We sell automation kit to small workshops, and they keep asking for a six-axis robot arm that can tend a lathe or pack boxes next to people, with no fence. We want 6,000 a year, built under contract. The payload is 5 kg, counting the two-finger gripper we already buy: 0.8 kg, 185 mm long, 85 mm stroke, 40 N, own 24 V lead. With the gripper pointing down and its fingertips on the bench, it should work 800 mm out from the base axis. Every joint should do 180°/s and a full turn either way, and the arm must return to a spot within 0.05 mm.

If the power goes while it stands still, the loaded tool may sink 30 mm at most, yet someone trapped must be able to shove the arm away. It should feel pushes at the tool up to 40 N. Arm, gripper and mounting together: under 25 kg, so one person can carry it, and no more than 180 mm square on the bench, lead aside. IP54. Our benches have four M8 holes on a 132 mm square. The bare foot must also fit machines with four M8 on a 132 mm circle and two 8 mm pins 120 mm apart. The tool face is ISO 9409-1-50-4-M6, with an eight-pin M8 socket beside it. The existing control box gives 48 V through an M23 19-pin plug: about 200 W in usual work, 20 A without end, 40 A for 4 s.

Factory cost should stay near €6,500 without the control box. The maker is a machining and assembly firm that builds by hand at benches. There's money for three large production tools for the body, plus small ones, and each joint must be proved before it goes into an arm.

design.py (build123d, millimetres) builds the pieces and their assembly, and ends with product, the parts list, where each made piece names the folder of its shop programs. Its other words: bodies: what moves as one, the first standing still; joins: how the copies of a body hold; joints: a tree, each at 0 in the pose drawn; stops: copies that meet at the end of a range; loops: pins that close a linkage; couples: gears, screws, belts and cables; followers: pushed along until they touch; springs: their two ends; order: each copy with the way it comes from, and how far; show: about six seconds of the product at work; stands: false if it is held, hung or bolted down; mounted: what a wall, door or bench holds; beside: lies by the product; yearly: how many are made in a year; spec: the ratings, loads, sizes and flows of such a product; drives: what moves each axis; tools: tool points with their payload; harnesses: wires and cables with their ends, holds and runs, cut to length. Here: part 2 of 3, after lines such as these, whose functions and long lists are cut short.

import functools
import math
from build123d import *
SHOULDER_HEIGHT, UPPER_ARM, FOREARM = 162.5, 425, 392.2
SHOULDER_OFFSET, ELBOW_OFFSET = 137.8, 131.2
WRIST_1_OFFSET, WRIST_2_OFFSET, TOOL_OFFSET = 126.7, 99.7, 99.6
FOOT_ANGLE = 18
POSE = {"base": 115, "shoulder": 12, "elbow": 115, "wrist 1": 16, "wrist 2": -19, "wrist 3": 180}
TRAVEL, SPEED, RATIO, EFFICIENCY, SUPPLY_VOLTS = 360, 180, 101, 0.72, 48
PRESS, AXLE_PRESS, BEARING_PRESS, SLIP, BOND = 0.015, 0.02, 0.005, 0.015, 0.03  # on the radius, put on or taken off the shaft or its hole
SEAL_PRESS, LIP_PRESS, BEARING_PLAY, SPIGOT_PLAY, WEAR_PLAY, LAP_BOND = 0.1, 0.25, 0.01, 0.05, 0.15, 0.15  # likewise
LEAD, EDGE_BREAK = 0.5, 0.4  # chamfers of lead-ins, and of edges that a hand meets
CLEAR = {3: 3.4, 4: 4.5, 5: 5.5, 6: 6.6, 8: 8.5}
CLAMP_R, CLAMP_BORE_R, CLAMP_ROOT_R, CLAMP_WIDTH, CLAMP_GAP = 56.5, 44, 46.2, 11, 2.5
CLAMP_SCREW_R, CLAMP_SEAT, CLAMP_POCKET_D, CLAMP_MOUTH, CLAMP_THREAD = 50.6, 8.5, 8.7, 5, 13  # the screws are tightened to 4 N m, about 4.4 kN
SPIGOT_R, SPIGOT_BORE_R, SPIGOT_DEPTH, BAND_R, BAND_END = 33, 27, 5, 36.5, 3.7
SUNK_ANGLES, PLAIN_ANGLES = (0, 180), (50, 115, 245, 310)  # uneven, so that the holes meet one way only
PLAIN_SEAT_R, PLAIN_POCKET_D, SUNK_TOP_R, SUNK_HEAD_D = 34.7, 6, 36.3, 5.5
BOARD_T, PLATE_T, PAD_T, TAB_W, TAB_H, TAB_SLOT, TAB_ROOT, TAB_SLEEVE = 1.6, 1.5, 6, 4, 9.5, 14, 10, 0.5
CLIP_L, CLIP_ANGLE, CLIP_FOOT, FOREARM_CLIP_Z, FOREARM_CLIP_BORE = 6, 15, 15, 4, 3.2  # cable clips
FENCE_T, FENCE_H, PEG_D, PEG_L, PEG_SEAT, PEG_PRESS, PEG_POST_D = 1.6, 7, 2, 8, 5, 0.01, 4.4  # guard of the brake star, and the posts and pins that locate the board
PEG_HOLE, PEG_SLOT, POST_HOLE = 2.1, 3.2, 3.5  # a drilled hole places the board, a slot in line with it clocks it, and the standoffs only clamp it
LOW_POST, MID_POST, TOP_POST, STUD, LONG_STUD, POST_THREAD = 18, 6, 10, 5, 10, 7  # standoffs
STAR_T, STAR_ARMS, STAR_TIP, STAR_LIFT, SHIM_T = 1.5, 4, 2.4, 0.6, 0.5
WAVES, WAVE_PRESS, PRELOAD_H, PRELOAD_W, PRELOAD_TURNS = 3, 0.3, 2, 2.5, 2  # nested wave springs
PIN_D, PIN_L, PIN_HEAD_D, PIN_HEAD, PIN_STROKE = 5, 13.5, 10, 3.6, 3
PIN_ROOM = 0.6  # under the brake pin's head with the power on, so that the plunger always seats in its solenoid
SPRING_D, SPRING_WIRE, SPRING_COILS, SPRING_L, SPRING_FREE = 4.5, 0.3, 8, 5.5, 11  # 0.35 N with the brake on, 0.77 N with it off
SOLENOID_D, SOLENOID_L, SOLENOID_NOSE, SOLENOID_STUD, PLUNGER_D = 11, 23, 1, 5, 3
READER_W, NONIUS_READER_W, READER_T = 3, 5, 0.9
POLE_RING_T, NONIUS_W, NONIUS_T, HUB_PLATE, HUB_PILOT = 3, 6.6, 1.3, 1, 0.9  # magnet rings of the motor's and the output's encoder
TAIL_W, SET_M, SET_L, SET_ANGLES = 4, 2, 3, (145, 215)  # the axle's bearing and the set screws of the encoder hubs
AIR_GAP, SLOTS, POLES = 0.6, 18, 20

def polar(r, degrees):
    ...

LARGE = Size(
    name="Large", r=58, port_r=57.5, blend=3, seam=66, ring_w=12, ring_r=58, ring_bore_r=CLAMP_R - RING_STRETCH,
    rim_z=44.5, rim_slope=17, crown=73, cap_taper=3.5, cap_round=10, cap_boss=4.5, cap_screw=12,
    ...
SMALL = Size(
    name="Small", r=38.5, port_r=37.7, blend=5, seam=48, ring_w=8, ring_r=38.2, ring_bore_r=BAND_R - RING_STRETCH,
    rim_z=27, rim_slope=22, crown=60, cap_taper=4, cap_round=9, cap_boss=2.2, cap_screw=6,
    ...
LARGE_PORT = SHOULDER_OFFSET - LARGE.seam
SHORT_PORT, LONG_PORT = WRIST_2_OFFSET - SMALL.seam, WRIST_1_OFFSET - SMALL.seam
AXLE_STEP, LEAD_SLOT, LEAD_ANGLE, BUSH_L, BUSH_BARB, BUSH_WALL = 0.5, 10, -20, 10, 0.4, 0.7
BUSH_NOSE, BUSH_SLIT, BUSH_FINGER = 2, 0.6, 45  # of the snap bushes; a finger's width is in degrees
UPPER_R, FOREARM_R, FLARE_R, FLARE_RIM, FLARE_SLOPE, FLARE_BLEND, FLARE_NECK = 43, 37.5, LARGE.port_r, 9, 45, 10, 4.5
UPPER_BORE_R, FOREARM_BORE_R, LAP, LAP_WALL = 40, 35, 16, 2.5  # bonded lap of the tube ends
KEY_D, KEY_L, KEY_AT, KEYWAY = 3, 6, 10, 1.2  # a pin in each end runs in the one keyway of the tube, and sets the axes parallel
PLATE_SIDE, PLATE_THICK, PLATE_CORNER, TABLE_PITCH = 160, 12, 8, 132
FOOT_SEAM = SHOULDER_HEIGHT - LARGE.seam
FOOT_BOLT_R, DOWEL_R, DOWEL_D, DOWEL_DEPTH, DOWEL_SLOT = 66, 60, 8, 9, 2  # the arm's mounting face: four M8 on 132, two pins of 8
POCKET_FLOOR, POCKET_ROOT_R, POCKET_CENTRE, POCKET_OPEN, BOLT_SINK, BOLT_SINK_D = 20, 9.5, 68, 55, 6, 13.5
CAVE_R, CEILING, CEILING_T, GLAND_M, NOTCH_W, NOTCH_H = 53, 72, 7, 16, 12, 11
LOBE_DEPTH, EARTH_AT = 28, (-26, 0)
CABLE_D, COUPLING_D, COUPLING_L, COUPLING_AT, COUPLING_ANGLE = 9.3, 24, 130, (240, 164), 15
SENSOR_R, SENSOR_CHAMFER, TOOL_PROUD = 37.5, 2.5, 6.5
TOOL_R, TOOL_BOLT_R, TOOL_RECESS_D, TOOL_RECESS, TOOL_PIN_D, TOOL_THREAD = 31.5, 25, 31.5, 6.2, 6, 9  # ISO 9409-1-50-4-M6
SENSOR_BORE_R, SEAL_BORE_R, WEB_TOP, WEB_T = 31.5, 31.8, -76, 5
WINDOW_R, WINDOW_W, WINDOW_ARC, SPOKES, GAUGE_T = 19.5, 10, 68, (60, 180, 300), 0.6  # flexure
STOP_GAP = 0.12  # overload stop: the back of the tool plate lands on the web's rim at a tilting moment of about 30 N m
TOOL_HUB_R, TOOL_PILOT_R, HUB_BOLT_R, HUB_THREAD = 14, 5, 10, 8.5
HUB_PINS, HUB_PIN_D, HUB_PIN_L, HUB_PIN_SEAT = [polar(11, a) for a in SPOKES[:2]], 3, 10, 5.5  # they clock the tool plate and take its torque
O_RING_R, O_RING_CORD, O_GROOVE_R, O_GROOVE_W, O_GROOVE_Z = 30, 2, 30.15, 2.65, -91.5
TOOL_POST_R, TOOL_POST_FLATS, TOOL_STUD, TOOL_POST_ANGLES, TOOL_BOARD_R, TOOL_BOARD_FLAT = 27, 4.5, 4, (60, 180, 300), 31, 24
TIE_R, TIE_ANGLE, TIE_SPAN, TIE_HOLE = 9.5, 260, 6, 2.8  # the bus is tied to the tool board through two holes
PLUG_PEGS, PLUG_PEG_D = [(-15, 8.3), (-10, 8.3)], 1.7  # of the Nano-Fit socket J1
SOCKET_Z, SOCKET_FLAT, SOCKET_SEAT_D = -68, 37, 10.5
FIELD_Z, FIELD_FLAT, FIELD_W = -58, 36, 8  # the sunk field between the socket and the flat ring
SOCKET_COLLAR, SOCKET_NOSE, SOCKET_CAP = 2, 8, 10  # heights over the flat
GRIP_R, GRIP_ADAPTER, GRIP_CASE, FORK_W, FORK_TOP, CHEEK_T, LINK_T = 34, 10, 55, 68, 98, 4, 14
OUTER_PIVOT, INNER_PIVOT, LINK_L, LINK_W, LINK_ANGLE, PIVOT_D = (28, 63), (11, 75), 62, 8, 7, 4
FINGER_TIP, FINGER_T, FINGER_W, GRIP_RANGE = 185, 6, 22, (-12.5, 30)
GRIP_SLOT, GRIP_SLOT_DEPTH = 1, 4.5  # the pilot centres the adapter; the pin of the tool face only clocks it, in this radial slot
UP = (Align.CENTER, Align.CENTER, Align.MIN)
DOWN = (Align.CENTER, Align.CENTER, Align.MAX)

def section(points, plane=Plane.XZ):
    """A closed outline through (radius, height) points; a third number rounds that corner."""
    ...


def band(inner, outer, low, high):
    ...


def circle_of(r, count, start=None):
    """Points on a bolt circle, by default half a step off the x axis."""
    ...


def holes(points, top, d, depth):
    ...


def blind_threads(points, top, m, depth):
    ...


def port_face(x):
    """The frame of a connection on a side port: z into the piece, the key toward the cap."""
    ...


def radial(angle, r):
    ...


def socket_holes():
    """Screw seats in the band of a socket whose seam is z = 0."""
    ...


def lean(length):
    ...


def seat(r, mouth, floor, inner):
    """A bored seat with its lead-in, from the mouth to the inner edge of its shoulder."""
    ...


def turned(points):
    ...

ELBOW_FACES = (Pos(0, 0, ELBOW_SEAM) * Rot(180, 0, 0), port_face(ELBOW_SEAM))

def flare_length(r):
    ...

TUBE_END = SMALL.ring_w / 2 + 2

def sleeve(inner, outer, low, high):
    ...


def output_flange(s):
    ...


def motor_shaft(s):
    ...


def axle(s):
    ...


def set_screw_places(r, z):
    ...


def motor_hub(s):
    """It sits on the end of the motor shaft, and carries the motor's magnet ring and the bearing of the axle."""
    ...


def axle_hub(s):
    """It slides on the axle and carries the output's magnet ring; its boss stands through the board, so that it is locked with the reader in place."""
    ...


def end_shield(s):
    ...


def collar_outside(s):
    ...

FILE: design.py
def collar_bore(s):
    """It is pressed onto the journal, so that the star slips on it and not it on the bearing."""
    r, low = s.journal_r + BEARING_PRESS - AXLE_PRESS, s.rear_bearing + s.bearing_w
    return [(r + 0.3, low), (r, low + 0.3), (r, s.star)]


def brake_collar(s):
    return turned([*collar_outside(s), *collar_bore(s)[::-1]])


def star_outline(s):
    """Four light, tapered arms, which spring when they strike the pin; corners carry their radii."""
    arm = [(s.star_hub_r, -s.arm_w / 2, 4), (s.star_r, -STAR_TIP / 2, 0.8), (s.star_r, STAR_TIP / 2, 0.8), (s.star_hub_r, s.arm_w / 2, 4), (*polar(s.star_hub_r + 0.8, 180 / STAR_ARMS), s.star_hub_r)]
    turn = lambda x, y, a: polar(math.hypot(x, y), math.degrees(math.atan2(y, x)) + a)
    return [(*turn(x, y, 360 * k / STAR_ARMS), r) for k in range(STAR_ARMS) for x, y, r in arm]


def brake_star(s):
    with BuildPart() as star:
        extrude(section(star_outline(s), Plane.XY), amount=STAR_T)
        Hole(s.journal_r + 0.1)
    return star.part


def plate_outline(s, tongue_end):
    """A round plate with a bay on the port side for the plugs, and a tongue over the axle."""
    with BuildSketch() as outline:
        Circle(s.plate_r)
        for x, width in ((s.bay_x, s.bay_w), (-TAB_ROOT, TAB_SLOT)):
            with Locations((x, 0)):
                Rectangle(s.r, width, align=(Align.MIN, Align.CENTER), mode=Mode.SUBTRACT)
        split(bisect_by=Plane.YZ.offset(s.posts[0][0] + 5), keep=Keep.BOTTOM)
        fillet(outline.vertices(), 2)
        with Locations((tongue_end, 0)):
            Rectangle(tongue_end + TAB_ROOT, TAB_W, align=(Align.MAX, Align.CENTER))
    return outline.sketch


def heat_plate(s):
    """The tongue is bent up into a tab for the cable tie."""
    root, back = s.tab - 2 * PLATE_T - LEAD, s.tab - PLATE_T
    with BuildPart() as plate:
        extrude(plate_outline(s, root), amount=PLATE_T)
        extrude(section([(root, 0), (s.tab, 0, 2 * PLATE_T), (s.tab, TAB_H), (back, TAB_H), (back, PLATE_T, PLATE_T), (root, PLATE_T)]), amount=TAB_W / 2, both=True)
        holes(s.posts, PLATE_T, CLEAR[3], PLATE_T)
        holes([s.pin], PLATE_T, CLEAR[5], PLATE_T)
    return plate.part


def board_outline(s):
    with BuildSketch() as outline:
        Circle(s.board_r)
        split(bisect_by=Plane.YZ.offset(s.board_flat), keep=Keep.BOTTOM)  # the wires pass here into the port
        with Locations(Rot(0, 0, s.pin_angle) * Pos(s.pin_r + 5, 0)):
            SlotCenterToCenter(10, SOLENOID_D + 1.5, mode=Mode.SUBTRACT)
        Circle(s.eye_r, mode=Mode.SUBTRACT)
    return outline.sketch


def drive_board(s):
    with BuildPart() as board:
        extrude(board_outline(s), amount=BOARD_T)
        holes(s.posts, BOARD_T, POST_HOLE, BOARD_T)
        holes(s.pegs[:1], BOARD_T, PEG_HOLE, BOARD_T)
        with BuildSketch():
            with Locations(s.pegs[1]):
                SlotOverall(PEG_SLOT, PEG_HOLE, rotation=90)
        extrude(amount=BOARD_T, mode=Mode.SUBTRACT)
    return board.part


def make_large_output_flange():
    return output_flange(LARGE)


def make_small_output_flange():
    return output_flange(SMALL)


def make_large_motor_shaft():
    return motor_shaft(LARGE)


def make_small_motor_shaft():
    return motor_shaft(SMALL)


def make_large_axle():
    return axle(LARGE)


def make_small_axle():
    return axle(SMALL)


def make_large_motor_hub():
    return motor_hub(LARGE)


def make_small_motor_hub():
    return motor_hub(SMALL)


def make_large_axle_hub():
    return axle_hub(LARGE)


def make_small_axle_hub():
    return axle_hub(SMALL)


def make_large_end_shield():
    return end_shield(LARGE)


def make_small_end_shield():
    return end_shield(SMALL)


def make_large_brake_collar():
    return brake_collar(LARGE)


def make_small_brake_collar():
    return brake_collar(SMALL)


def make_large_brake_star():
    return brake_star(LARGE)


def make_small_brake_star():
    return brake_star(SMALL)


def make_large_heat_plate():
    return heat_plate(LARGE)


def make_small_heat_plate():
    return heat_plate(SMALL)


def make_large_drive_board():
    return drive_board(LARGE)


def make_small_drive_board():
    return drive_board(SMALL)


def pin_outside(stock=0):
    stem, head = PIN_D / 2 - 2 * SLIP + stock, PIN_HEAD_D / 2
    return [(stem - 0.3 - stock, -PIN_L), (stem, 0.3 + stock - PIN_L), (stem, PIN_ROOM), (head, PIN_ROOM), (head, PIN_HEAD - 0.3), (head - 0.3, PIN_HEAD)]


def make_brake_pin():
    return turned([(0, -PIN_L), *pin_outside(), (0, PIN_HEAD)])


def make_brake_spring():
    return sleeve(SPRING_D / 2 - SPRING_WIRE, SPRING_D / 2, 0, SPRING_L)


# ---- Force-sensing tool flange
TOOL_POSTS = [polar(TOOL_POST_R, a) for a in TOOL_POST_ANGLES]
TIE_HOLES = [tuple((Rot(0, 0, TIE_ANGLE) * Pos(TIE_R, side * TIE_SPAN / 2)).position)[:2] for side in (1, -1)]
SENSOR_BACK, SENSOR_FRONT, WEB_UNDER = BAND_END - SMALL.seam, TOOL_PROUD - TOOL_OFFSET, WEB_TOP - WEB_T
SENSOR_OUTSIDE = [(BAND_R, SENSOR_BACK), (BAND_R, -SMALL.seam - SMALL.ring_w / 2), (SENSOR_R, -SMALL.seam - SMALL.ring_w / 2), (SENSOR_R, SENSOR_FRONT + SENSOR_CHAMFER),
                  (SENSOR_R - SENSOR_CHAMFER, SENSOR_FRONT)]
SENSOR_MOUTH = seat(SEAL_BORE_R, SENSOR_FRONT, WEB_UNDER, TOOL_PILOT_R)
SENSOR_ROOM = [*seat(SPIGOT_R, SENSOR_BACK, -SMALL.seam - SPIGOT_DEPTH, SENSOR_BORE_R), (SENSOR_BORE_R, WEB_TOP), (TOOL_PILOT_R, WEB_TOP)]
TOOL_BACK = [(TOOL_PILOT_R - LEAD, WEB_UNDER + 3), (TOOL_PILOT_R - SLIP, WEB_UNDER + 3 - LEAD), (TOOL_PILOT_R - SLIP, WEB_UNDER), (TOOL_HUB_R, WEB_UNDER),
             (TOOL_HUB_R, WEB_UNDER - STOP_GAP), (TOOL_R - LEAD, WEB_UNDER - STOP_GAP), (TOOL_R, WEB_UNDER - STOP_GAP - LEAD)]
TOOL_FACE = seat(TOOL_RECESS_D / 2, -TOOL_OFFSET, TOOL_RECESS - TOOL_OFFSET, 0)


def make_sensor_body():
    with BuildPart() as body:
        revolve(section([*SENSOR_OUTSIDE, *SENSOR_MOUTH, *SENSOR_ROOM[::-1]]))
        with BuildSketch(Plane.XY.offset(WEB_UNDER)):  # three windows leave the spokes that carry the gauges
            for a in SPOKES:
                SlotArc(Edge.make_circle(WINDOW_R, start_angle=0, end_angle=WINDOW_ARC).rotate(Axis.Z, a + 60 - WINDOW_ARC / 2), WINDOW_W)
        extrude(amount=WEB_T, dir=(0, 0, 1), mode=Mode.SUBTRACT)
        holes(circle_of(HUB_BOLT_R, 6), WEB_TOP, CLEAR[4], WEB_T)
        holes(HUB_PINS, WEB_TOP, HUB_PIN_D + 2 * BEARING_PLAY, WEB_T)
        holes(TOOL_POSTS, WEB_TOP, 3, WEB_T)
        add(socket_holes().moved(Pos(0, 0, -SMALL.seam)), mode=Mode.SUBTRACT)
        with Locations(Pos(0, 0, SOCKET_Z) * radial(0, SOCKET_FLAT)):
            Cylinder(SOCKET_SEAT_D / 2, 2, align=UP, mode=Mode.SUBTRACT)
            Cylinder(4, 7, align=DOWN, mode=Mode.SUBTRACT)
        with Locations(Pos(0, 0, FIELD_Z) * radial(0, FIELD_FLAT)):
            Box(FIELD_W, SENSOR_R, 2, align=UP, mode=Mode.SUBTRACT)
    return body.part


def make_tool_plate():
    with BuildPart() as plate:
        revolve(section([(0, WEB_UNDER + 3), *TOOL_BACK, (TOOL_R, LEAD - TOOL_OFFSET), (TOOL_R - LEAD, -TOOL_OFFSET), *TOOL_FACE]))
        revolve(band(O_GROOVE_R, TOOL_R + 1, O_GROOVE_Z, O_GROOVE_Z + O_GROOVE_W), mode=Mode.SUBTRACT)
        blind_threads(circle_of(TOOL_BOLT_R, 4), -TOOL_OFFSET, 6, -TOOL_THREAD)
        holes([(TOOL_BOLT_R, 0)], -TOOL_OFFSET, TOOL_PIN_D, -TOOL_RECESS)
        holes([(TOOL_BOLT_R, 0)], -TOOL_OFFSET, TOOL_PIN_D - 0.2, -TOOL_RECESS - 0.6)
        blind_threads(circle_of(HUB_BOLT_R, 6), WEB_UNDER, 4, HUB_THREAD)
        holes(HUB_PINS, WEB_UNDER, HUB_PIN_D - 2 * PRESS, HUB_PIN_SEAT)
        holes(HUB_PINS, WEB_UNDER, HUB_PIN_D - 0.2, HUB_PIN_SEAT + 0.6)
    return plate.part


def tool_board_outline():
    with BuildSketch() as outline:
        Circle(TOOL_BOARD_R)
        split(bisect_by=Plane.YZ.offset(TOOL_BOARD_FLAT), keep=Keep.BOTTOM)
    return outline.sketch


def make_tool_board():
    with BuildPart() as board:
        extrude(tool_board_outline(), amount=BOARD_T)
        holes(TOOL_POSTS, BOARD_T, 3.2, BOARD_T)
        holes(TIE_HOLES, BOARD_T, TIE_HOLE, BOARD_T)
        holes(PLUG_PEGS, BOARD_T, PLUG_PEG_D, BOARD_T)
    return board.part


# ---- Bought: gear unit, motor, bearings, seals, brake and encoder parts
def raceway(s):
    r, z, half = s.spline_r + 0.15, s.bolt_face + s.race_w / 2 + 1, s.roller_d / math.sqrt(2) + 0.2
    return section([(r - half, z), (r, z - half), (r + half, z), (r, z + half)]), r, z


def make_gear_outer_ring(s):
    with BuildPart() as ring:
        revolve(band(s.spline_r + 0.3, s.gear_r - SLIP, s.bolt_face, s.bolt_face + s.race_w))
        revolve(raceway(s)[0], mode=Mode.SUBTRACT)
        revolve(band(s.spline_r, s.spline_r + 3, s.bolt_face, s.bolt_face + 3), mode=Mode.SUBTRACT)
        holes(circle_of(s.bolt_r, s.bolts, s.bolt_start), s.bolt_face, CLEAR[s.m], -s.race_w)
    return ring.part


def lip_seal(inner, outer, low, width):
    return turned([(outer, low), (outer, low + width), (inner + 0.8, low + width), (inner, low + 0.3 * width), (inner + 0.5, low + 0.1 * width),
                   (inner + 1.1, low + 0.2 * width), (inner + 1.5, low + 0.7 * width), (outer - 1, low + 0.7 * width), (outer - 1, low)])


def make_gear_seal(s):
    return lip_seal(s.spline_r - LIP_PRESS, s.spline_r + 3 + LIP_PRESS, s.bolt_face, 3)


def make_shaft_seal(s):
    return lip_seal(s.land_r - LIP_PRESS, s.seal_r + SEAL_PRESS, s.seal_top - s.seal_w, s.seal_w)


def output_thread(s):
    return s.out_bolt_l - s.flange_t - s.spline_w + 1


def make_gear_inner_ring(s):
    """The output bearing's inner ring with its crossed rollers."""
    (groove, r, z), low = raceway(s), s.gear_face + s.spline_w
    with BuildPart() as ring:
        revolve(band(s.pitch_r + 0.8, s.spline_r, low, s.gear_seat - s.brim_t - 1))
        holes(circle_of(s.out_bolt_r, s.bolts), low, s.m, -output_thread(s))
        with Locations(*[Rot(0, 0, 360 * (k + 0.5) / s.rollers) * Pos(r, 0, z) * Rot(0, 45 if k % 2 else -45, 0) for k in range(s.rollers)]):
            Cylinder(s.roller_d / 2, s.roller_d - 0.2)
    return ring.part


def make_rigid_ring(s):
    with BuildPart() as ring:
        revolve(band(s.pitch_r + 0.3, s.spline_r, s.gear_face, s.gear_face + s.spline_w))
        holes(circle_of(s.out_bolt_r, s.bolts), s.gear_face, CLEAR[s.m], -s.spline_w)
    return ring.part


def make_flexspline(s):
    inner, top, mouth, teeth = s.pitch_r - 0.7, s.gear_seat, s.gear_face + 1, s.gear_face + s.spline_w
    with BuildPart() as hat:
        revolve(section([(inner, mouth), (s.pitch_r + 0.1, mouth), (s.pitch_r + 0.1, teeth), (inner + 0.4, teeth + 1), (inner + 0.4, top - 0.5, 1), (s.brim_r, top - 0.5),
                         (s.brim_r, top - s.brim_t), (s.gear_r - SLIP, top - s.brim_t), (s.gear_r - SLIP, top - LEAD), (s.gear_r - LEAD, top), (inner, top, 1.4)]))
        holes(circle_of(s.bolt_r, s.bolts, s.bolt_start), top, CLEAR[s.m], s.brim_t)
    return hat.part


def make_wave_generator(s):
    """The cam, drawn round, with the balls and outer race of its flexible bearing; its hub is the shoulder of the front bearing."""
    low, high, race = s.gear_face + 1, s.gear_face + s.spline_w, s.pitch_r - 1.6
    with BuildPart() as cam:
        revolve(band(s.cam_bore_r, race - s.ball_d + 0.6, low, high))
        revolve(band(s.cam_bore_r, s.inner_ring_r, s.gear_face, low))
        revolve(band(s.journal_r + 0.1, s.inner_ring_r, s.gear_face, s.gear_face + 0.4))
        with Locations(*[(x, y, (low + high) / 2) for x, y in circle_of(race + 0.3 - s.ball_d / 2, 21)]):
            Sphere(s.ball_d / 2)
        revolve(band(race, race + 0.8, low, high))
    return cam.part


def make_stator(s):
    with BuildPart() as stack:
        revolve(band(s.motor_bore_r, s.motor_r, s.stack_z, s.stack_z + s.stack))
        with Locations((0, 0, s.stack_z)):
            with PolarLocations(s.motor_bore_r, SLOTS):
                Box(2.4, 1.2, s.stack, align=UP, mode=Mode.SUBTRACT)
    return stack.part


def make_windings(s):
    inner, outer = s.motor_bore_r + 1.3, s.motor_r - s.coil_rim
    with BuildPart() as coils:
        for z, way in ((s.stack_z, -1), (s.stack_z + s.stack, 1)):
            revolve(section([(inner, z), (outer, z), (outer, z + way * s.coil, 1.5), (inner, z + way * s.coil, 1.5)]))
            with Locations((0, 0, z + way * s.coil)):
                with PolarLocations((inner + outer) / 2, SLOTS, 180 / SLOTS):
                    Box(outer - inner + 2, 0.9, s.coil * 1.5, mode=Mode.SUBTRACT)
    return coils.part


def make_rotor(s):
    outer, low, length = s.motor_bore_r - AIR_GAP, s.stack_z - s.overhang, s.stack + 2 * s.overhang
    with BuildPart() as rotor:
        revolve(band(s.rotor_bore_r, outer, low, low + length))
        with Locations((0, 0, low)):
            with PolarLocations(outer, POLES):
                Box(4, 0.5, length, align=UP, mode=Mode.SUBTRACT)
    return rotor.part


def ball_track(s, r):
    middle, depth = s.bearing_w / 2, s.bearing_w / 10
    return [(r, middle - 2 * depth), (r - 1.4 * depth, middle, 2 * depth), (r, middle + 2 * depth)]


def make_bearing_inner(s):
    return turned([(s.journal_r, 0), (s.inner_ring_r, 0), *ball_track(s, s.inner_ring_r), (s.inner_ring_r, s.bearing_w), (s.journal_r, s.bearing_w)])


def make_bearing_outer(s):
    inner, r, w = s.inner_ring_r + 0.05, s.bearing_r, s.bearing_w
    return turned([(inner, 0), (r - 0.3, 0), (r, 0.3), (r, w - 0.3), (r - 0.3, w), (inner, w), *ball_track(s, inner)[::-1]])


def wave_washer(inner, outer, height, thickness):
    rise = (height + 2 * WAVE_PRESS - thickness) / 2
    wave = lambda r: Edge.make_spline([(*polar(r, a), rise + polar(rise, WAVES * a)[0]) for a in range(0, 360, 30 // WAVES)], periodic=True)
    with BuildPart() as spring:
        extrude(Face.make_surface_from_curves(wave(inner), wave(outer)), amount=thickness, dir=(0, 0, 1))
    return spring.part


def make_wave_spring(s):
    return wave_washer(s.journal_r + 0.2, s.journal_r + 0.2 + s.wave_w, s.wave_h, s.wave_turns * s.wave_t)


def make_brake_shim(s):
    return sleeve(s.journal_r + 0.05, s.shim_r, 0, SHIM_T)


def make_preload_washer(s):
    return wave_washer(s.bearing_r - 0.2 - PRELOAD_W, s.bearing_r - 0.2, PRELOAD_H, PRELOAD_TURNS * s.preload_t)


def make_circlip(s):
    back, lug, gap = (3, 4.4, 4.2) if s is LARGE else (2.3, 3.8, 3.3)
    with BuildPart() as ring:
        with BuildSketch():
            with Locations((0, 0.2 * back)):
                Circle(s.clip_r + 0.8 * back)
            Rectangle(3 * gap, s.clip_r + lug, align=(Align.CENTER, Align.MAX))
            Circle(s.clip_r + lug, mode=Mode.INTERSECT)
            Circle(s.clip_r, mode=Mode.SUBTRACT)
            Rectangle(gap, 2 * s.clip_r, align=(Align.CENTER, Align.MAX), mode=Mode.SUBTRACT)
            with Locations((-gap, -s.clip_r - 1.5), (gap, -s.clip_r - 1.5)):
                Circle(0.85, mode=Mode.SUBTRACT)
        extrude(amount=s.clip_t)
    return ring.part


def make_tail_bearing_inner(s):
    r, middle = s.axle_r + 1, TAIL_W / 2
    return turned([(s.axle_r, 0), (r, 0), (r, middle - 0.6), (r - 0.4, middle, 0.6), (r, middle + 0.6), (r, TAIL_W), (s.axle_r, TAIL_W)])


def make_tail_bearing_outer(s):
    r, middle = s.axle_r + 1.05, TAIL_W / 2
    return turned([(r, 0), (s.tail_r, 0, 0.2), (s.tail_r, TAIL_W, 0.2), (r, TAIL_W), (r, middle + 0.6), (r - 0.4, middle, 0.6), (r, middle - 0.6)])


def make_motor_encoder_disc(s):
    return sleeve(s.pole_bore_r, s.pole_r, s.pole_ring, s.pole_ring + POLE_RING_T)


def make_output_encoder_disc(s):
    return sleeve(s.between_tracks - NONIUS_W / 2, s.between_tracks + NONIUS_W / 2, s.nonius, s.nonius + NONIUS_T)


def make_axle_bush(s):
    """Its rounded mouth keeps the wires off the upper edge of the axle."""
    r, bore = s.axle_bore_r + 0.04, s.axle_bore_r - BUSH_WALL
    return turned([(bore, -6, 0.3), (r - 0.3, -6), (r, -5), (r, 0), (s.axle_r - 0.2, 0), (s.axle_r - 0.2, 1.2), (bore, 1.2, 1.5)])


def make_cable_bush(s):
    """Four fingers hang from its nose, and their free ends snap behind the floor of the output flange."""
    r, bore, low, top, catch = s.bush_r - 0.05, s.bush_r - 0.7, s.hub_end - 0.8, s.hub_end + BUSH_L, s.axle_foot + 0.1
    window = BUSH_L - BUSH_NOSE
    with BuildPart() as bush:
        revolve(section([(bore, low, 0.6), (r + 1.5, low), (r + 1.5, s.hub_end), (r, s.hub_end), (r, top, 0.3), (bore, top)]))
        for angle in range(45, 360, 90):
            side = Plane.XZ.rotated((0, 0, angle - BUSH_FINGER / 2))
            revolve(section([(r - 0.2, catch), (s.bush_r + BUSH_BARB, catch), (r - 0.2, catch + 5.5)], side), revolution_arc=BUSH_FINGER)
            with Locations(Pos(0, 0, s.hub_end) * Rot(0, 0, angle)):
                with PolarLocations(r, 2, -BUSH_FINGER / 2, 2 * BUSH_FINGER):
                    Box(3, BUSH_SLIT, window, align=UP, mode=Mode.SUBTRACT)
            revolve(section([(bore - 1, s.hub_end), (r + 1, s.hub_end), (r + 1, catch), (bore - 1, catch)], side), revolution_arc=BUSH_FINGER, mode=Mode.SUBTRACT)
    return bush.part


def block(length, width, height):
    with BuildPart() as piece:
        Box(length, width, height, align=UP)
    return piece.part


def make_encoder_reader():
    return block(READER_W, READER_W, READER_T)


def make_nonius_reader():
    return block(NONIUS_READER_W, NONIUS_READER_W, READER_T)


def make_gap_pad(s):
    return block(*s.pad[2:], PAD_T)


def make_tab_sleeve():
    """Shrunk onto the heat plate's tab, where the twisting wires are tied; its slit end covers the bend."""
    with BuildPart() as tube:
        with BuildSketch():
            RectangleRounded(PLATE_T + 2 * TAB_SLEEVE, TAB_W + 2 * TAB_SLEEVE, TAB_SLEEVE)
            Rectangle(PLATE_T, TAB_W, mode=Mode.SUBTRACT)
        extrude(amount=TAB_H)
        Box(PLATE_T, TAB_W, 2 * PLATE_T, align=(Align.MAX, Align.CENTER, Align.MIN), mode=Mode.SUBTRACT)
    return tube.part


def make_strain_gauge():
    return block(8, 7, GAUGE_T)


def make_solenoid():
    return turned([(0, SOLENOID_L + SOLENOID_STUD), (2.5, SOLENOID_L + SOLENOID_STUD), (2.5, SOLENOID_L), (SOLENOID_D / 2, SOLENOID_L), (SOLENOID_D / 2, SOLENOID_NOSE),
                   (2.4, SOLENOID_NOSE), (2.4, 0), (PLUNGER_D / 2 + 0.05, 0), (PLUNGER_D / 2 + 0.05, 4), (2.55, 4), (2.55, SOLENOID_L - 4), (0, SOLENOID_L - 4)])


def make_solenoid_plunger():
    return turned([(0, -PIN_STROKE), (PLUNGER_D / 2, -PIN_STROKE), (PLUNGER_D / 2, 4), (2.5, 4), (2.5, SOLENOID_L - 4 - PIN_STROKE), (0, SOLENOID_L - 4 - PIN_STROKE)])


# ---- Bought: fasteners and fittings
HEADS = {3: (5.5, 2.5), 4: (7, 3), 5: (8.5, 4), 6: (10, 5), 8: (13, 6)}  # ISO 4762: head, key


def screw(m, length, head, key, top, depth):
    with BuildPart() as piece:
        revolve(section([(0, -length), (0.39 * m, -length), (m / 2, 0.12 * m - length), *head, (0, top)]))
        with BuildSketch(Plane.XY.offset(top)):
            RegularPolygon(key / 2, 6, major_radius=False)
        extrude(amount=-depth, mode=Mode.SUBTRACT)
    return piece.part


def make_cap_screw(m, length):
    d, key = HEADS[m]
    return screw(m, length, [(m / 2, 0), (d / 2, 0), (d / 2, 0.9 * m), (0.45 * d, m)], key, m, 0.55 * m)


def make_button_screw(length, m=3):
    r, top = 0.95 * m, 0.55 * m  # ISO 7380
    return screw(m, length, [(m / 2, 0), (r, 0), (r, 0.1 * m), (0.8 * r, 0.65 * top), (0.45 * r, top)], (m + 1) / 2, top, 0.65 * top)


def make_sunk_screw(length):
    return screw(3, length, [(1.5, 1.5 - SUNK_HEAD_D / 2), (SUNK_HEAD_D / 2, 0)], 2, 0, 1.1)


def make_set_screw():
    return screw(SET_M, SET_L, [(SET_M / 2, 0)], 0.9, 0, 1.2)


def make_nut():
    with BuildPart() as nut:
        with BuildSketch():
            RegularPolygon(4, 6, major_radius=False)
        extrude(amount=2.5)
        Hole(2.5)
    return nut.part


def post_thread(length):
    return min(length - 2, 10)


def make_standoff(length, stud=STUD, flats=5.5):
    with BuildPart() as post:
        with BuildSketch():
            RegularPolygon(flats / 2, 6, major_radius=False, rotation=30)
        extrude(amount=length)
        Cylinder(1.5, stud, align=DOWN)
        holes([(0, 0)], length, 3, post_thread(length))
    return post.part


def make_dowel(d, length):
    return turned([(0, 0), (0.4 * d, 0), (d / 2, 0.1 * d), (d / 2, length - 0.1 * d), (0.4 * d, length), (0, length)])


def make_o_ring():
    with BuildPart() as ring:
        Torus(O_RING_R + O_RING_CORD / 2, O_RING_CORD / 2)
    return ring.part

def make_gland():
    with BuildPart() as gland:
        revolve(section([(0, -8), (8, -8), (8, 0), (7.6, 0), (7.6, 5.5), (9.5, 5.5), (9.5, 20, 3), (0, 20)]))
        for z, height in ((0, 3.5), (7, 7)):
            with BuildSketch(Plane.XY.offset(z)):
                RegularPolygon(10, 6, major_radius=False)
            extrude(amount=height)
        Hole(CABLE_D / 2)
    return gland.part


def make_cable_coupling():
    r, half = COUPLING_D / 2, [(6, 0), (9, 4), (9, 16), (10.5, 18), (10.5, 44)]
    return turned([(0, 0), *half, (r, 45), (r, 64), (r - 1, 65), (r, 66), (r, 85), *[(a, COUPLING_L - z) for a, z in half[::-1]], (0, COUPLING_L)])


def clip_wall(s):
    return s.room_r + lean(s.clip_z - s.floor)


def clip_radius(wall, bore):
    return round(wall - 1.5 - bore / 2, 1)


def make_cable_clip(wall, bore, taper=lean(CLIP_L)):
    """Its bonded foot takes the curve of the wall."""
    arc = math.degrees(CLIP_FOOT / wall)
    with BuildPart() as holder:
        revolve(section([(wall - 1.2, 0), (wall, 0), (wall + taper, CLIP_L), (wall - 1.2, CLIP_L)], Plane.XZ.rotated((0, 0, -arc / 2))), revolution_arc=arc)
        with BuildSketch(Plane((clip_radius(wall, bore), 0, 0))):
            Circle(bore / 2 + 1)
            Circle(bore / 2, mode=Mode.SUBTRACT)
            Rectangle(1, bore, align=(Align.CENTER, Align.MIN), mode=Mode.SUBTRACT)
        extrude(amount=CLIP_L)
    return holder.part


def make_tool_socket():
    with BuildPart() as socket:
        revolve(section([(0, -7), (4, -7), (4, 0), (5, 0), (5, SOCKET_COLLAR), (4, SOCKET_COLLAR), (4, SOCKET_NOSE, 0.5), (0, SOCKET_NOSE)]))
        holes([(0, 0), *circle_of(2, 7)], SOCKET_NOSE, 0.8, 4)
    return socket.part


def make_socket_cap():
    return turned([(0, SOCKET_NOSE), (4, SOCKET_NOSE), (4, SOCKET_COLLAR), (5, SOCKET_COLLAR), (5, SOCKET_CAP, 1.5), (0, SOCKET_CAP)])


# ---- Bought: two-finger gripper
GRIP_OUTLET = Pos(0, 0, 18) * radial(0, GRIP_R - 1)
LINK_STEP = polar(LINK_L, 90 - LINK_ANGLE)
OUTER_END, INNER_END = ((x + LINK_STEP[0], z + LINK_STEP[1]) for x, z in (OUTER_PIVOT, INNER_PIVOT))


def pivots(points, d, length, mode=Mode.ADD):
    with Locations(*[Pos(x, 0, z) * Rot(90, 0, 0) for x, z in points]):
        Cylinder(d / 2, length, mode=mode)


def make_gripper_adapter():
    with BuildPart() as adapter:
        pilot = TOOL_RECESS_D / 2 - SLIP
        revolve(section([(0, -3), (pilot, -3), (pilot, 0), (GRIP_R, 0), (GRIP_R, 2), (TOOL_R, 2), (TOOL_R, GRIP_ADAPTER + 2), (0, GRIP_ADAPTER + 2)]))
        with Locations(*[(x, y, GRIP_ADAPTER + 2) for x, y in circle_of(TOOL_BOLT_R, 4)]):
            CounterBoreHole(CLEAR[6] / 2, 5.4, 7)
        with BuildSketch():
            with Locations((TOOL_BOLT_R, 0)):
                SlotCenterToCenter(GRIP_SLOT, TOOL_PIN_D + 2 * SLIP)
        extrude(amount=GRIP_SLOT_DEPTH, mode=Mode.SUBTRACT)
        with Locations(*[Pos(0, 0, 8) * radial(a, TOOL_R) for a in (90, 270)]):
            Cylinder(1.5, 8, align=DOWN, mode=Mode.SUBTRACT)
    return adapter.part


def make_gripper_case():
    with BuildPart() as case:
        revolve(section([(0, GRIP_ADAPTER + 2), (TOOL_R + 0.05, GRIP_ADAPTER + 2), (TOOL_R + 0.05, 2), (GRIP_R, 2), (GRIP_R, GRIP_CASE, 2), (0, GRIP_CASE)]))
        with Locations(*[Pos(0, 0, 8) * radial(a, GRIP_R) for a in (90, 270)]):
            Cylinder(CLEAR[3] / 2, 3, align=DOWN, mode=Mode.SUBTRACT)
        with Locations(GRIP_OUTLET):
            Cone(5, 3.5, 10, align=UP)  # cable outlet
    return case.part


def make_gripper_fork():
    half, both = FORK_W / 2 - 1, [(way * x, z) for way in (1, -1) for x, z in (OUTER_PIVOT, INNER_PIVOT)]
    cheek = [(-half, GRIP_CASE), (half, GRIP_CASE), (half, 69, 3), (18, 73, 3), (16, 82, 3), (7, 84, 3), (12, FORK_TOP, 2), (-12, FORK_TOP, 2), (-7, 84, 3), (-16, 82, 3), (-18, 73, 3), (-half, 69, 3)]
    with BuildPart() as fork:
        extrude(section(cheek), amount=LINK_T / 2 + CHEEK_T, both=True)
        with Locations((0, 0, GRIP_CASE + 2)):
            Box(FORK_W, LINK_T + 0.2, FORK_TOP, align=UP, mode=Mode.SUBTRACT)
        pivots(both, PIVOT_D, LINK_T + 2 * CHEEK_T + 2)
    return fork.part


def make_gripper_link(hub=LINK_W / 2):
    with BuildPart() as link:
        with BuildSketch(Plane.XZ):
            SlotCenterPoint((LINK_STEP[0] / 2, LINK_STEP[1] / 2), LINK_STEP, LINK_W)
            Circle(hub + 0.5)
        extrude(amount=LINK_T / 2, both=True)
        pivots([(0, 0), LINK_STEP], PIVOT_D + 0.06, LINK_T, Mode.SUBTRACT)
    return link.part


def make_gripper_finger():
    (ox, oz), (ix, iz), face = OUTER_END, INNER_END, INNER_END[0] - 4.5
    with BuildPart() as finger:
        extrude(section([(ox + 5, oz - 8, 4), (ox + 5, oz + 4, 4), (face + FINGER_T + 2, iz + 12, 6), (face + FINGER_T - 1, FINGER_TIP, 2), (face, FINGER_TIP), (face, iz - 3, 3)]), amount=FINGER_W / 2, both=True)
        with Locations((ox, 0, iz + 5.5)):
            Box(60, LINK_T + 0.2, 40, align=DOWN, mode=Mode.SUBTRACT)
        pivots([OUTER_END, INNER_END], PIVOT_D, FINGER_W + 2)
    return finger.part


def output_frame(joint, key):
    """A joint's frame, turned with its output so that x points to the key of the piece that it carries."""
    return Plane(joint.position, x_dir=key, z_dir=joint.z_axis.direction).location


FLIP = Rot(180, 0, 0)
FOOT = Pos(0, 0, PLATE_THICK) * Rot(0, 0, FOOT_ANGLE)
J1 = Pos(0, 0, PLATE_THICK + SHOULDER_HEIGHT) * Rot(0, 0, POSE["base"])
J2 = J1 * Pos(SHOULDER_OFFSET, 0, 0) * Rot(0, 90, 0) * Rot(0, 0, 180 + POSE["shoulder"])
J3 = J2 * Pos(UPPER_ARM, 0, 0) * Rot(0, 0, 180)
ELBOW = J3 * Pos(0, 0, -ELBOW_OFFSET) * Rot(0, 0, 180 - POSE["elbow"])
J4 = ELBOW * Pos(FOREARM, 0, 0) * Rot(0, 180, 0)
J5 = J4 * Pos(0, 0, -WRIST_1_OFFSET) * Rot(0, 0, 90 + POSE["wrist 1"]) * Rot(0, 90, 0) * Rot(0, 0, 180)
J6 = J5 * Pos(0, 0, -WRIST_2_OFFSET) * Rot(0, 0, 90 + POSE["wrist 2"]) * Rot(0, 90, 0) * Rot(0, 0, 180)
SENSOR = J6 * Rot(0, 0, POSE["wrist 3"])
TOOL = SENSOR * Pos(0, 0, -TOOL_OFFSET) * FLIP
UPPER_START, UPPER_END = J2 * port_face(LARGE_PORT) * FLIP, J3 * port_face(LARGE_PORT) * FLIP
FOREARM_START, FOREARM_END = ELBOW * ELBOW_FACES[1] * FLIP, J4 * port_face(SHORT_PORT) * FLIP
FOREARM_CLIP = FOREARM_START * Rot(0, 0, 180) * Pos(0, 0, FOREARM_CLIP_Z)

LINKS = ["foot", "turret", "upper arm", "forearm", "wrist link 1", "wrist link 2", "tool end"]
AXES = {  # size, frame, frame of the output, housing, link of the housing, link of the output
    "base": (LARGE, J1, output_frame(J1, FOOT.x_axis.direction), "Large housing", LINKS[1], LINKS[0]),
    "shoulder": (LARGE, J2, output_frame(J2, J1.z_axis.direction), "Large housing", LINKS[2], LINKS[1]),
    "elbow": (LARGE, J3, output_frame(J3, ELBOW.x_axis.direction), "Large housing", LINKS[2], LINKS[3]),
    "wrist 1": (SMALL, J4, output_frame(J4, J5.z_axis.direction), "Small housing", LINKS[3], LINKS[4]),
    "wrist 2": (SMALL, J5, output_frame(J5, J6.z_axis.direction), "Long housing", LINKS[4], LINKS[5]),
    "wrist 3": (SMALL, J6, SENSOR, "Small housing", LINKS[5], LINKS[6]),
}

# ---- Places, joins and order of assembly; screws, standoffs and nuts come with thread locker on them
PLACES, MODULES, BODIES = {}, {}, {link: [] for link in LINKS}
JOINS, JOINTS, COUPLES, FOLLOWERS, DRIVES, STOPS, SPRINGS, LOOPS, ORDER = ([] for _ in range(9))


def point(frame, x=0, y=0, z=0):
    return [round(v, 3) for v in (frame * Pos(x, y, z)).position]


def way(frame, x=0, y=0, z=0):
    return [round(v, 6) for v in (frame * Pos(x, y, z)).position - frame.position]


def place(piece, at, body):
    """Sets one more copy of a piece on a body, and gives its name."""
    PLACES.setdefault(piece, []).append(at)
    BODIES.setdefault(body, []).append(f"{piece}-{len(PLACES[piece])}")
    return BODIES[body][-1]


def put(copies, frame, travel):
    """A step that brings copies in along the frame's z axis, from below if travel is negative."""
    return {"put": [copies] if isinstance(copies, str) else copies, "from": way(frame, z=math.copysign(1, travel)), "travel": abs(travel)}


def group(name, first, *steps):
    ORDER.append({"group": name, "steps": [{"put": [first]}, *steps]})
    return "@" + name


def hinge(name, on, moves, frame, **more):
    JOINTS.append({"name": name, "type": "hinge", "on": on, "moves": moves, "at": point(frame), "axis": way(frame, z=1), **more})


def module(axis):
    """One joint, built on the bench without its cap."""
    s, at, out_at, kind, fixed, moving = AXES[axis]
    spins, catch, pusher = f"{axis} rotor", f"{axis} brake pin", f"{axis} brake"
    own = lambda piece, body, frame=at: place(f"{s.name} {piece}", frame, body)
    level = lambda z: at * Pos(0, 0, z)
    posts = lambda piece, z: [place(piece, level(z) * Rot(0, 0, a) * Pos(s.post_r, 0), fixed) for a in s.post_angles]
    case = place(kind, at, fixed)
    stator, coils, seal = own("stator", fixed), own("windings", fixed), own("shaft seal", fixed)
    shaft, rotor, shield = own("motor shaft", spins), own("rotor", spins), own("end shield", fixed)
    rear, front = ([own("bearing inner ring", spins, level(z)), own("bearing outer ring", body, level(z))] for z, body in ((s.rear_bearing, fixed), (s.front_bearing, moving)))
    hat, cam, rigid = own("flexspline", fixed), own("wave generator", spins), own("rigid ring", moving, out_at)
    gear = [hat, cam, rigid, own("gear outer ring", fixed), own("gear seal", fixed), own("gear inner ring", moving, out_at)]
    bolts = [own("gear screw", fixed, at * Pos(x, y, s.bolt_face) * FLIP) for x, y in circle_of(s.bolt_r, s.bolts, s.bolt_start)]
    flange, tube, bush = (own(piece, moving, out_at) for piece in ("output flange", "axle", "cable bush"))
    mouth = own("axle bush", moving, level(s.axle_top))
    washer = own("preload washer", moving, out_at * Pos(0, 0, s.front_bearing - PRELOAD_H - WAVE_PRESS))
    out_bolts = [own("flange screw", moving, out_at * Pos(x, y, s.gear_face - s.flange_t) * FLIP) for x, y in circle_of(s.out_bolt_r, s.bolts)]
    wear, collar = own("wear ring", fixed, level(s.mouth)), own("brake collar", spins)
    star = own("brake star", spins, level(s.star) * Rot(0, 0, s.pin_angle + 180 / STAR_ARMS))  # it turns with the shaft by friction, and slips under a hard push
    wave, ring = own("wave spring", spins, level(s.star + STAR_T - WAVE_PRESS) * Rot(0, 0, 90)), own("circlip", spins, level(s.clip))  # they press the star onto its collar; the faces are greased, friction 0.13
    shim = own("brake shim", spins, level(s.shim))  # picked from 0.2 to 1 thick with a torque gauge on the star
    fast_hub, slow_hub = own("motor hub", spins), own("axle hub", moving)
    fast_disc, slow_disc = own("motor encoder disc", spins), own("output encoder disc", moving)
    tail = [own("tail bearing inner ring", moving, level(s.tail)), own("tail bearing outer ring", spins, level(s.tail))]

    def set_screws(r, z, body):
        return [put(place("Set screw", at * spot, body), at * spot, 6) for spot in set_screw_places(r + SET_L, z)]

    pin_at, coil_at = at * Pos(*s.pin, s.deck), at * Pos(*s.pin, s.plate - SOLENOID_L)
    spring, pin = place("Brake spring", pin_at * Pos(0, 0, -PIN_L - SPRING_L), fixed), place("Brake pin", pin_at, catch)
    solenoid, plunger = place("Brake solenoid", coil_at, fixed), place("Solenoid plunger", coil_at, pusher)
    nut = place("Solenoid nut", at * Pos(*s.pin, s.plate + PLATE_T) * Rot(0, 0, s.pin_angle + 30), fixed)
    board, plate = own("drive board", fixed, level(s.board)), own("heat plate", fixed, level(s.plate))
    readers = [place("Encoder reader", at * Pos(*s.reader, s.board - READER_T), fixed), own("nonius reader", fixed, at * Pos(-s.between_tracks, 0, s.board - READER_T))]
    pegs = [place("Board pin", at * Pos(x, y, s.peg_top - PEG_SEAT), fixed) for x, y in s.pegs]
    pad = own("gap pad", fixed, at * Pos(*s.pad[:2], s.plate - PAD_T))
    guard = place("Tab sleeve", at * Pos(s.tab - PLATE_T / 2, 0, s.plate), fixed)
    holder = place("Cable clip" if s is LARGE else "Wrist cable clip", at * Rot(0, 0, CLIP_ANGLE) * Pos(0, 0, s.clip_z), fixed)
    low, middle, top = posts("Low standoff", s.shield_top), posts("Short standoff", s.board + BOARD_T), posts("Cap standoff", s.plate + PLATE_T)
    JOINS.extend([a, b, "glue"] for a, b in ((stator, case), (rotor, shaft), (rear[1], shield), (tail[1], fast_hub), (fast_disc, fast_hub), (slow_disc, slow_hub), (pad, plate), (guard, plate), (holder, case)))
    JOINS.extend([a, b, "press"] for a, b in ((seal, case), (cam, shaft), (rear[0], shaft), (front[0], shaft), (collar, shaft), (tube, flange), (mouth, tube)))
    JOINS.extend([peg, shield, "press"] for peg in pegs)
    JOINS.append([bush, flange, "snap"])
    JOINS.extend([reader, board, "solder"] for reader in readers)

    parent, child = sorted((fixed, moving), key=LINKS.index)
    hinge(axis, parent, child, level(s.bolt_face + s.race_w / 2), range=[-TRAVEL, TRAVEL])
    hinge(spins, fixed, spins, level(s.rear_bearing + s.bearing_w / 2))
    for slider, lowest in ((pusher, 0), (catch, -PIN_ROOM)):
        hinge(slider, fixed, slider, pin_at, type="slide", range=[lowest, PIN_STROKE])
    FOLLOWERS.append({"joint": catch, "between": [pin, plunger], "toward": 1})
    COUPLES.append({"follows": spins, "drive": axis, "ratio": RATIO if parent == fixed else -RATIO, "between": [cam, rigid if parent == fixed else hat], "unit": True})
    DRIVES.append({"joint": axis, "by": [stator, rotor], "rated": s.rated, "peak": s.peak, "speed": SPEED, "brake": True})
    STOPS.extend([{"joint": catch, "at": -PIN_ROOM, "between": [pin, case]}, {"joint": catch, "at": PIN_STROKE, "between": [pin, solenoid]}])
    SPRINGS.append({"copy": spring, "from": [fixed, point(pin_at, z=-PIN_L - SPRING_L)], "to": [catch, point(pin_at, z=-PIN_L)]})
    DRIVES.append({"joint": pusher, "by": [solenoid, plunger], "rated": 1.3, "peak": 2.2, "speed": 150})  # at the start of its stroke on 48 V, hot and cold
    MODULES[axis] = {"case": case, "board": board, "tab": guard, "coils": coils, "solenoid": solenoid, "flange": flange, "clip": holder, "last": top[-1]}

    spindle = group(f"{axis} spindle", shaft, put(rotor, at, -80), put(rear, at, 25), put(collar, at, 25))
    output = group(f"{axis} output", flange, put(tube, at, 25), put(washer, at, 120), put(bush, at, -15))
    fast = group(f"{axis} motor encoder", fast_hub, put(fast_disc, at, 10), put(tail, at, 10))
    slow = group(f"{axis} output encoder", slow_hub, put(slow_disc, at, 10))
    drive = group(f"{axis} drive", board, put(readers, at, -10))
    cooler = group(f"{axis} cooler", plate, put([solenoid, plunger], at, -15), put(nut, at, 10), put(pad, at, -10), put(guard, at, 10))
    return group(f"{axis} joint", case, put([stator, coils], at, 90), put(seal, at, -60), put(spindle, at, 140), put(shield, at, 60), put(low, at, 60), put(pegs, at, 40),
                 put(gear, at, -60), put(bolts, at, -60), put(front, at, -25), put(output, at, -120), put(out_bolts, at, -50), put(wear, at, -20),
                 put(spring, at, 70), put(pin, at, 70), put(star, at, 50), put(wave, at, 50), put(shim, at, 50), put(ring, at, 50),
                 put(fast, at, 50), *set_screws(s.journal_r + BEARING_PRESS, s.shaft_screws, spins), put(slow, at, 50), put(drive, at, 50), put(middle, at, 40),
                 *set_screws(s.axle_r - BEARING_PRESS, s.axle_screws, moving),  # the hub is first drawn up until its disc nips a plastic feeler foil against the reader
                 put(mouth, at, 40), put(holder, at, 30), put(cooler, at, 50), put(top, at, 30))


def flat_ring_over(s, seam, body):
    ORDER.append({"put": [place(f"{s.name} flat ring", seam, body)], "in_place": "opened"})  # an endless ring: it waits, stretched, on the barrel beside the seam and is then rolled into place


def clamped(seam, body, toothed, hollowed):
    """Two clamp halves, their screws and the flat ring; the seam's z points into the piece with the cavities."""
    sides = (seam, seam * Rot(0, 0, 180))
    for side in sides:
        half, foam = place("Clamp half", side, body), place("Clamp seal", side * Pos(0, 0, CLAMP_WIDTH / 2), body)
        JOINS.extend([[foam, half, "glue"], [half, toothed, "clamp"], [half, hollowed, "clamp"]])
        ORDER.append(put(group(half.lower(), half, put(foam, side, 5)), side * Rot(-90, 0, 0), 70))
    for side in sides:
        at = side * Pos(CLAMP_SCREW_R, CLAMP_SEAT, 0) * Rot(-90, 0, 0)
        ORDER.append(put(place("Clamp screw", at, body), at, 50))
    flat_ring_over(LARGE, seam, body)


def screwed(seam, body):
    for piece, angles, r in (("Sunk wrist screw", SUNK_ANGLES, SUNK_TOP_R), ("Wrist screw", PLAIN_ANGLES, PLAIN_SEAT_R)):
        for a in angles:
            ORDER.append(put(place(piece, seam * radial(a, r), body), seam * radial(a, r), 15))
    flat_ring_over(SMALL, seam, body)


def keyed_tube(name, tube, bore, body, *ends):
    """Each end gets its pin, and is bonded into the tube with the pin in the keyway."""
    steps = []
    for end, frame, start in ends:
        at = frame * Pos(0, 0, start + KEY_AT) * radial(0, bore + KEYWAY - 0.1 - KEY_L)
        pin = place("Tube pin", at, body)
        JOINS.extend([[end, tube, "glue"], [pin, end, "press"]])
        steps.append(put(group(end.lower(), end, put(pin, at, 10)), frame, -25))
    return group(name, tube, *steps)


def build_arm():
    plate, foot = place("Adapter plate", Rot(0, 0, FOOT_ANGLE), "foot"), place("Foot", FOOT, "foot")
    dowels = [place("Foot dowel", FOOT * Pos(x, y, -8), "foot") for x, y in circle_of(DOWEL_R, 2, 90)]
    gland = place("Cable gland", FOOT * Pos(0, 0, CEILING) * FLIP, "foot")
    earth = place("Earth screw", FOOT * Pos(*EARTH_AT, CEILING + CEILING_T + 0.8), "foot")  # its toothed ring lug cuts through the anodising
    bolts = [place("Foot bolt", FOOT * Pos(x, y, POCKET_FLOOR - BOLT_SINK), "foot") for x, y in circle_of(FOOT_BOLT_R, 4)]
    JOINS.extend([dowel, plate, "press"] for dowel in dowels)
    ORDER.extend([{"put": [plate]}, put(dowels, FOOT, 20)])
    ORDER.extend([put(group("foot unit", foot, put(gland, FOOT, -90), put(earth, FOOT, 30)), FOOT, 20), put(bolts, FOOT, 110)])

    ORDER.append(put(module("base"), J1, 20))
    clamped(FOOT * Pos(0, 0, FOOT_SEAM) * FLIP, "foot", MODULES["base"]["flange"], foot)
    ORDER.append(put(module("shoulder"), J2, 20))
    clamped(J1 * port_face(LARGE_PORT), "turret", MODULES["shoulder"]["flange"], MODULES["base"]["case"])

    tube = place("Upper tube", UPPER_START * Pos(0, 0, flare_length(UPPER_R)), "upper arm")
    low, high = (place("Upper flare", at, "upper arm") for at in (UPPER_START, UPPER_END))
    ORDER.append(put(keyed_tube("upper arm tube", tube, UPPER_BORE_R, "upper arm", (low, UPPER_START, flare_length(UPPER_R)), (high, UPPER_END, flare_length(UPPER_R))), UPPER_START, 20))
    clamped(UPPER_START * FLIP, "upper arm", low, MODULES["shoulder"]["case"])
    ORDER.append(put(module("elbow"), UPPER_START, 20))
    clamped(UPPER_END * FLIP, "upper arm", high, MODULES["elbow"]["case"])

    elbow = place("Elbow piece", ELBOW, "forearm")
    ORDER.append(put(elbow, ELBOW, -20))
    clamped(ELBOW * ELBOW_FACES[0], "forearm", MODULES["elbow"]["flange"], elbow)
    tube = place("Forearm tube", FOREARM_START * Pos(0, 0, flare_length(FOREARM_R)), "forearm")
    low, high = place("Forearm flare", FOREARM_START, "forearm"), place("Forearm end", FOREARM_END, "forearm")
    bonded = keyed_tube("forearm tube", tube, FOREARM_BORE_R, "forearm", (low, FOREARM_START, flare_length(FOREARM_R)), (high, FOREARM_END * Rot(0, 0, 180), TUBE_END))
    holder = place("Forearm cable clip", FOREARM_CLIP, "forearm")
    JOINS.append([holder, low, "glue"])
    ORDER.append(put(group("forearm", bonded, put(holder, FOREARM_START, -20)), FOREARM_START, 20))
    clamped(ELBOW * ELBOW_FACES[1], "forearm", low, elbow)

    for axis, port in (("wrist 1", SHORT_PORT), ("wrist 2", LONG_PORT), ("wrist 3", SHORT_PORT)):
        seam = AXES[axis][1] * port_face(port)
        ORDER.append(put(module(axis), seam, 20))
        screwed(seam, AXES[axis][4])


def build_tool_flange():
    own = lambda piece, at=Pos(): place(piece, SENSOR * at, "tool end")
    body, plate, ring = own("Sensor body"), own("Tool plate"), own("Tool O-ring", Pos(0, 0, O_GROOVE_Z + O_GROOVE_W / 2))
    gauges = [own("Strain gauge", Rot(0, 0, a) * Pos(WINDOW_R, 0, WEB_TOP)) for a in SPOKES]
    bolts = [own("Hub screw", Pos(x, y, WEB_TOP)) for x, y in circle_of(HUB_BOLT_R, 6)]
    pins = [own("Hub pin", Pos(x, y, WEB_UNDER - HUB_PIN_SEAT)) for x, y in HUB_PINS]
    posts = [own("Tool standoff", Rot(0, 0, a) * Pos(TOOL_POST_R, 0, WEB_TOP)) for a in TOOL_POST_ANGLES]
    board, socket, lid = own("Tool board", Pos(0, 0, WEB_TOP + MID_POST)), own("Tool socket", SOCKET_AT), own("Socket cap", SOCKET_AT)
    screws = [own("Board screw", Pos(x, y, WEB_TOP + MID_POST + BOARD_T)) for x, y in TOOL_POSTS]
    JOINS.extend([gauge, body, "glue"] for gauge in gauges)
    JOINS.extend([pin, plate, "press"] for pin in pins)
    sealed = group("sealed tool plate", plate, put(pins, SENSOR, 15), put(ring, SENSOR, 20))
    ORDER.append(put(group("tool flange", body, put(gauges, SENSOR, 40), put(sealed, SENSOR, -25), put(bolts, SENSOR, 50), put(posts, SENSOR, 40),
                           put(board, SENSOR, 30), put(screws, SENSOR, 30), put(socket, SENSOR * SOCKET_AT, 15), put(lid, SENSOR * SOCKET_AT, 10)), SENSOR, -20))
    screwed(SENSOR * Pos(0, 0, -SMALL.seam), "tool end")


def close_joints():
    for axis, (s, at, _, _, body, _) in AXES.items():
        seal, lid = place(f"{s.name} gasket", at * s.rim.location, body), place(f"{s.name} cap", at, body)
        screws = [place(f"{s.name} cap screw", at * Pos(x, y, s.cap_floor + s.cap_boss), body) for x, y in s.posts]
        ORDER.extend([put(seal, at, 50), put(lid, at, 50), put(screws, at, 25)])


def fit_gripper():
    own = lambda piece, at=Pos(), body="tool end": place(piece, TOOL * at, body)
    dowel, adapter = own("Tool dowel", Pos(TOOL_BOLT_R, 0, -TOOL_RECESS)), own("Gripper adapter")
    bolts = [own("Gripper bolt", Pos(x, y, GRIP_ADAPTER - 5)) for x, y in circle_of(TOOL_BOLT_R, 4)]
    unit, driven = [own("Gripper case"), own("Gripper fork")], []
    for side, turn in (("lower", Rot(0, 0, 0)), ("upper", Rot(0, 0, 180))):
        inner, outer, finger = (f"{side} {name}" for name in ("crank", "link", "finger"))
        pivot = lambda p: TOOL * turn * Pos(p[0], 0, p[1]) * Rot(-90, 0, 0)
        driven.append(own("Gripper crank", turn * Pos(INNER_PIVOT[0], 0, INNER_PIVOT[1]), inner))
        unit += [driven[-1], own("Gripper link", turn * Pos(OUTER_PIVOT[0], 0, OUTER_PIVOT[1]), outer), own("Gripper finger", turn, finger)]
        hinge("grip" if side == "lower" else inner, "tool end", inner, pivot(INNER_PIVOT), **({"range": list(GRIP_RANGE)} if side == "lower" else {}))
        hinge(outer, "tool end", outer, pivot(OUTER_PIVOT))
        hinge(finger, inner, finger, pivot(INNER_END))
        LOOPS.append({"between": [finger, outer], "at": point(pivot(OUTER_END)), "axis": way(pivot(OUTER_END), z=1)})
    COUPLES.append({"follows": "upper crank", "drive": "grip", "ratio": 1, "between": driven[::-1], "unit": True})
    DRIVES.append({"joint": "grip", "by": [unit[1], driven[0]], "rated": 5, "peak": 8, "speed": 60})  # a worm between the cranks turns both from the motor in the case
    ORDER.extend([put(dowel, TOOL, 15), put(adapter, TOOL, 15), put(bolts, TOOL, 25), put(unit, TOOL, 20)])  # the pin is pushed into its H7 hole, and the adapter shuts it in
    for a in (90, 270):
        at = Pos(0, 0, 8) * radial(a, GRIP_R)
        ORDER.append(put(own("Gripper screw", at), TOOL * at, 15))


SOCKET_AT = Pos(0, 0, SOCKET_Z) * radial(0, SOCKET_FLAT)
COUPLING = Pos(*COUPLING_AT, COUPLING_D / 2) * radial(COUPLING_ANGLE, 0)
build_arm()
build_tool_flange()
ORDER.append(put(place("Cable coupling", COUPLING, "foot"), FOOT, 30))
close_joints()
fit_gripper()

# ---- Wiring
# Rails: 48 V from the control box, which has the mains side and an electronic fuse (20 A without end, 40 A for 4 s, 60 A at once), through the base lead and
#   on from board to board. At full speed a large joint takes 11 A at rated torque and 15 A at its peak, a wrist 1.2 A and 3 A; usual work takes 4 A in all.
#   Up to the elbow each pole has six AWG22 wires, each on a 6 A contact of its own (3.3 A each at the fuse's 20 A).
#   The forearm link has two a pole, on the contacts of the elbow's J1 that lie behind its 6.3 A time-lag fuse.
#   Beyond wrist 1 each pole has two AWG26, behind the 3.5 A time-lag fuse that each wrist's board has before J1.
# Twist: the bus wires are fine-stranded, thin-walled PTFE torsion wires, and lie loose and slack in the axles. AWG22 bears 2990 degrees a metre, so a turn
#   each way needs 120; it has 146 or more free, 125 of it along the axis. AWG26 bears 3950 and needs 91; it has 124 or more free, 96 of it in the axle.
#   Each drive board makes 12 V, 0.6 A (gate drivers), 5 V (nonius reader) and 3.3 V. The tool board makes 3.3 V, and 0, 12 or 24 V for the tool socket,
#   which it switches off over 1.5 A, backed by a 2 A time-lag fuse.
# Motors: the three-phase bridge of the joint's board, at J3 (large 10 A rms, 14 A for a second; small 2 A, 3 A). At 180 degrees a second and rated torque
#   the large one needs 42 V between phases, and the small one 36 V. Each phase of the large one is wound as two parallel halves, each with its own lead
#   and 10 A contact: at a standstill that carries 7 A at rated torque and 9.8 A at the peak. The currents are read at four-terminal shunts.
# Brakes: at J4, from 48 V through a 0.375 A time-lag fuse and two switches in series: 0.67 A for 0.1 s to pull in, then pulsed at 20% (0.13 A) to hold.
#   The motor first backs the star off the pin, so that the solenoid works against the spring alone.
# Encoders: two readers under each board. The controller positions the joint by the motor's; the output's gives the absolute angle to a second processor,
#   which also reads the currents, has its own transceiver, and cuts the gate drivers' supply and the brake's current if the two disagree.
#   The motor's reader gets its field ratio and its table of corrections in the bench run.
# Force sensor: two full bridges a spoke (2.5 uV a newton), read against their own supply by a chopped 24-bit converter on the tool board.
# All boards share one RS-485 pair, at J1 and J2, which ends in a resistor on the tool board. It is twisted in the base lead and both arm tubes.
# Stop: the button on the pendant makes the control box slow the arm and cut the 48 V; the bridges go dead and the springs push the brake pins into their stars.
# The gripper has its own lead and 24 V supply.
# Each joint leaves the bench with motor and brake plugged in, and its link hanging from the axle; the link's plug is led on before each seam is shut.
#   The tool link comes with the tool flange, and goes straight up the axle of wrist 3.
WIRE_D = {22: 1.15, 26: 0.87}
BUS_COLOURS = {"+48V": "red", "GND": "black", "BUS_A": "white", "BUS_B": "grey"}
PHASE_COLOURS = {"U": "blue", "V": "green", "W": "yellow"}
HARNESSES = []


def gauge_pins(spoke):
    signals = [f"BRIDGE{k}{side}" for k in (2 * spoke - 1, 2 * spoke) for side in "PN"]
    return dict(zip(["EXCITE", *signals, "GND"], ("red", "white", "green", "yellow", "blue", "black")))


def socket(axis, ref, **more):
    """The contacts of J1 go into their housing once the wires are through the axle."""
    return {"board": MODULES[axis]["board"], "ref": ref, "fitted_in_place": ref == "J1", "keyed": "the four plugs of a board differ in their number of ways", **more}


def arch(axis, ref, x, y):
    """The crown of the loop from a plug over to that place."""
    s, at = AXES[axis][:2]
    return point(at, (s.sockets[ref][0] + x) / 2, (s.sockets[ref][1] + y) / 2, s.board + s.loop)


def harness(name, after, ends, runs, wires, **more):
    HARNESSES.append({"name": name.capitalize(), "after": after, "ends": ends, "runs": runs, "wires": wires, **more})


def twisted(*via):
    return {"via": list(via), "cover": "twisted"}
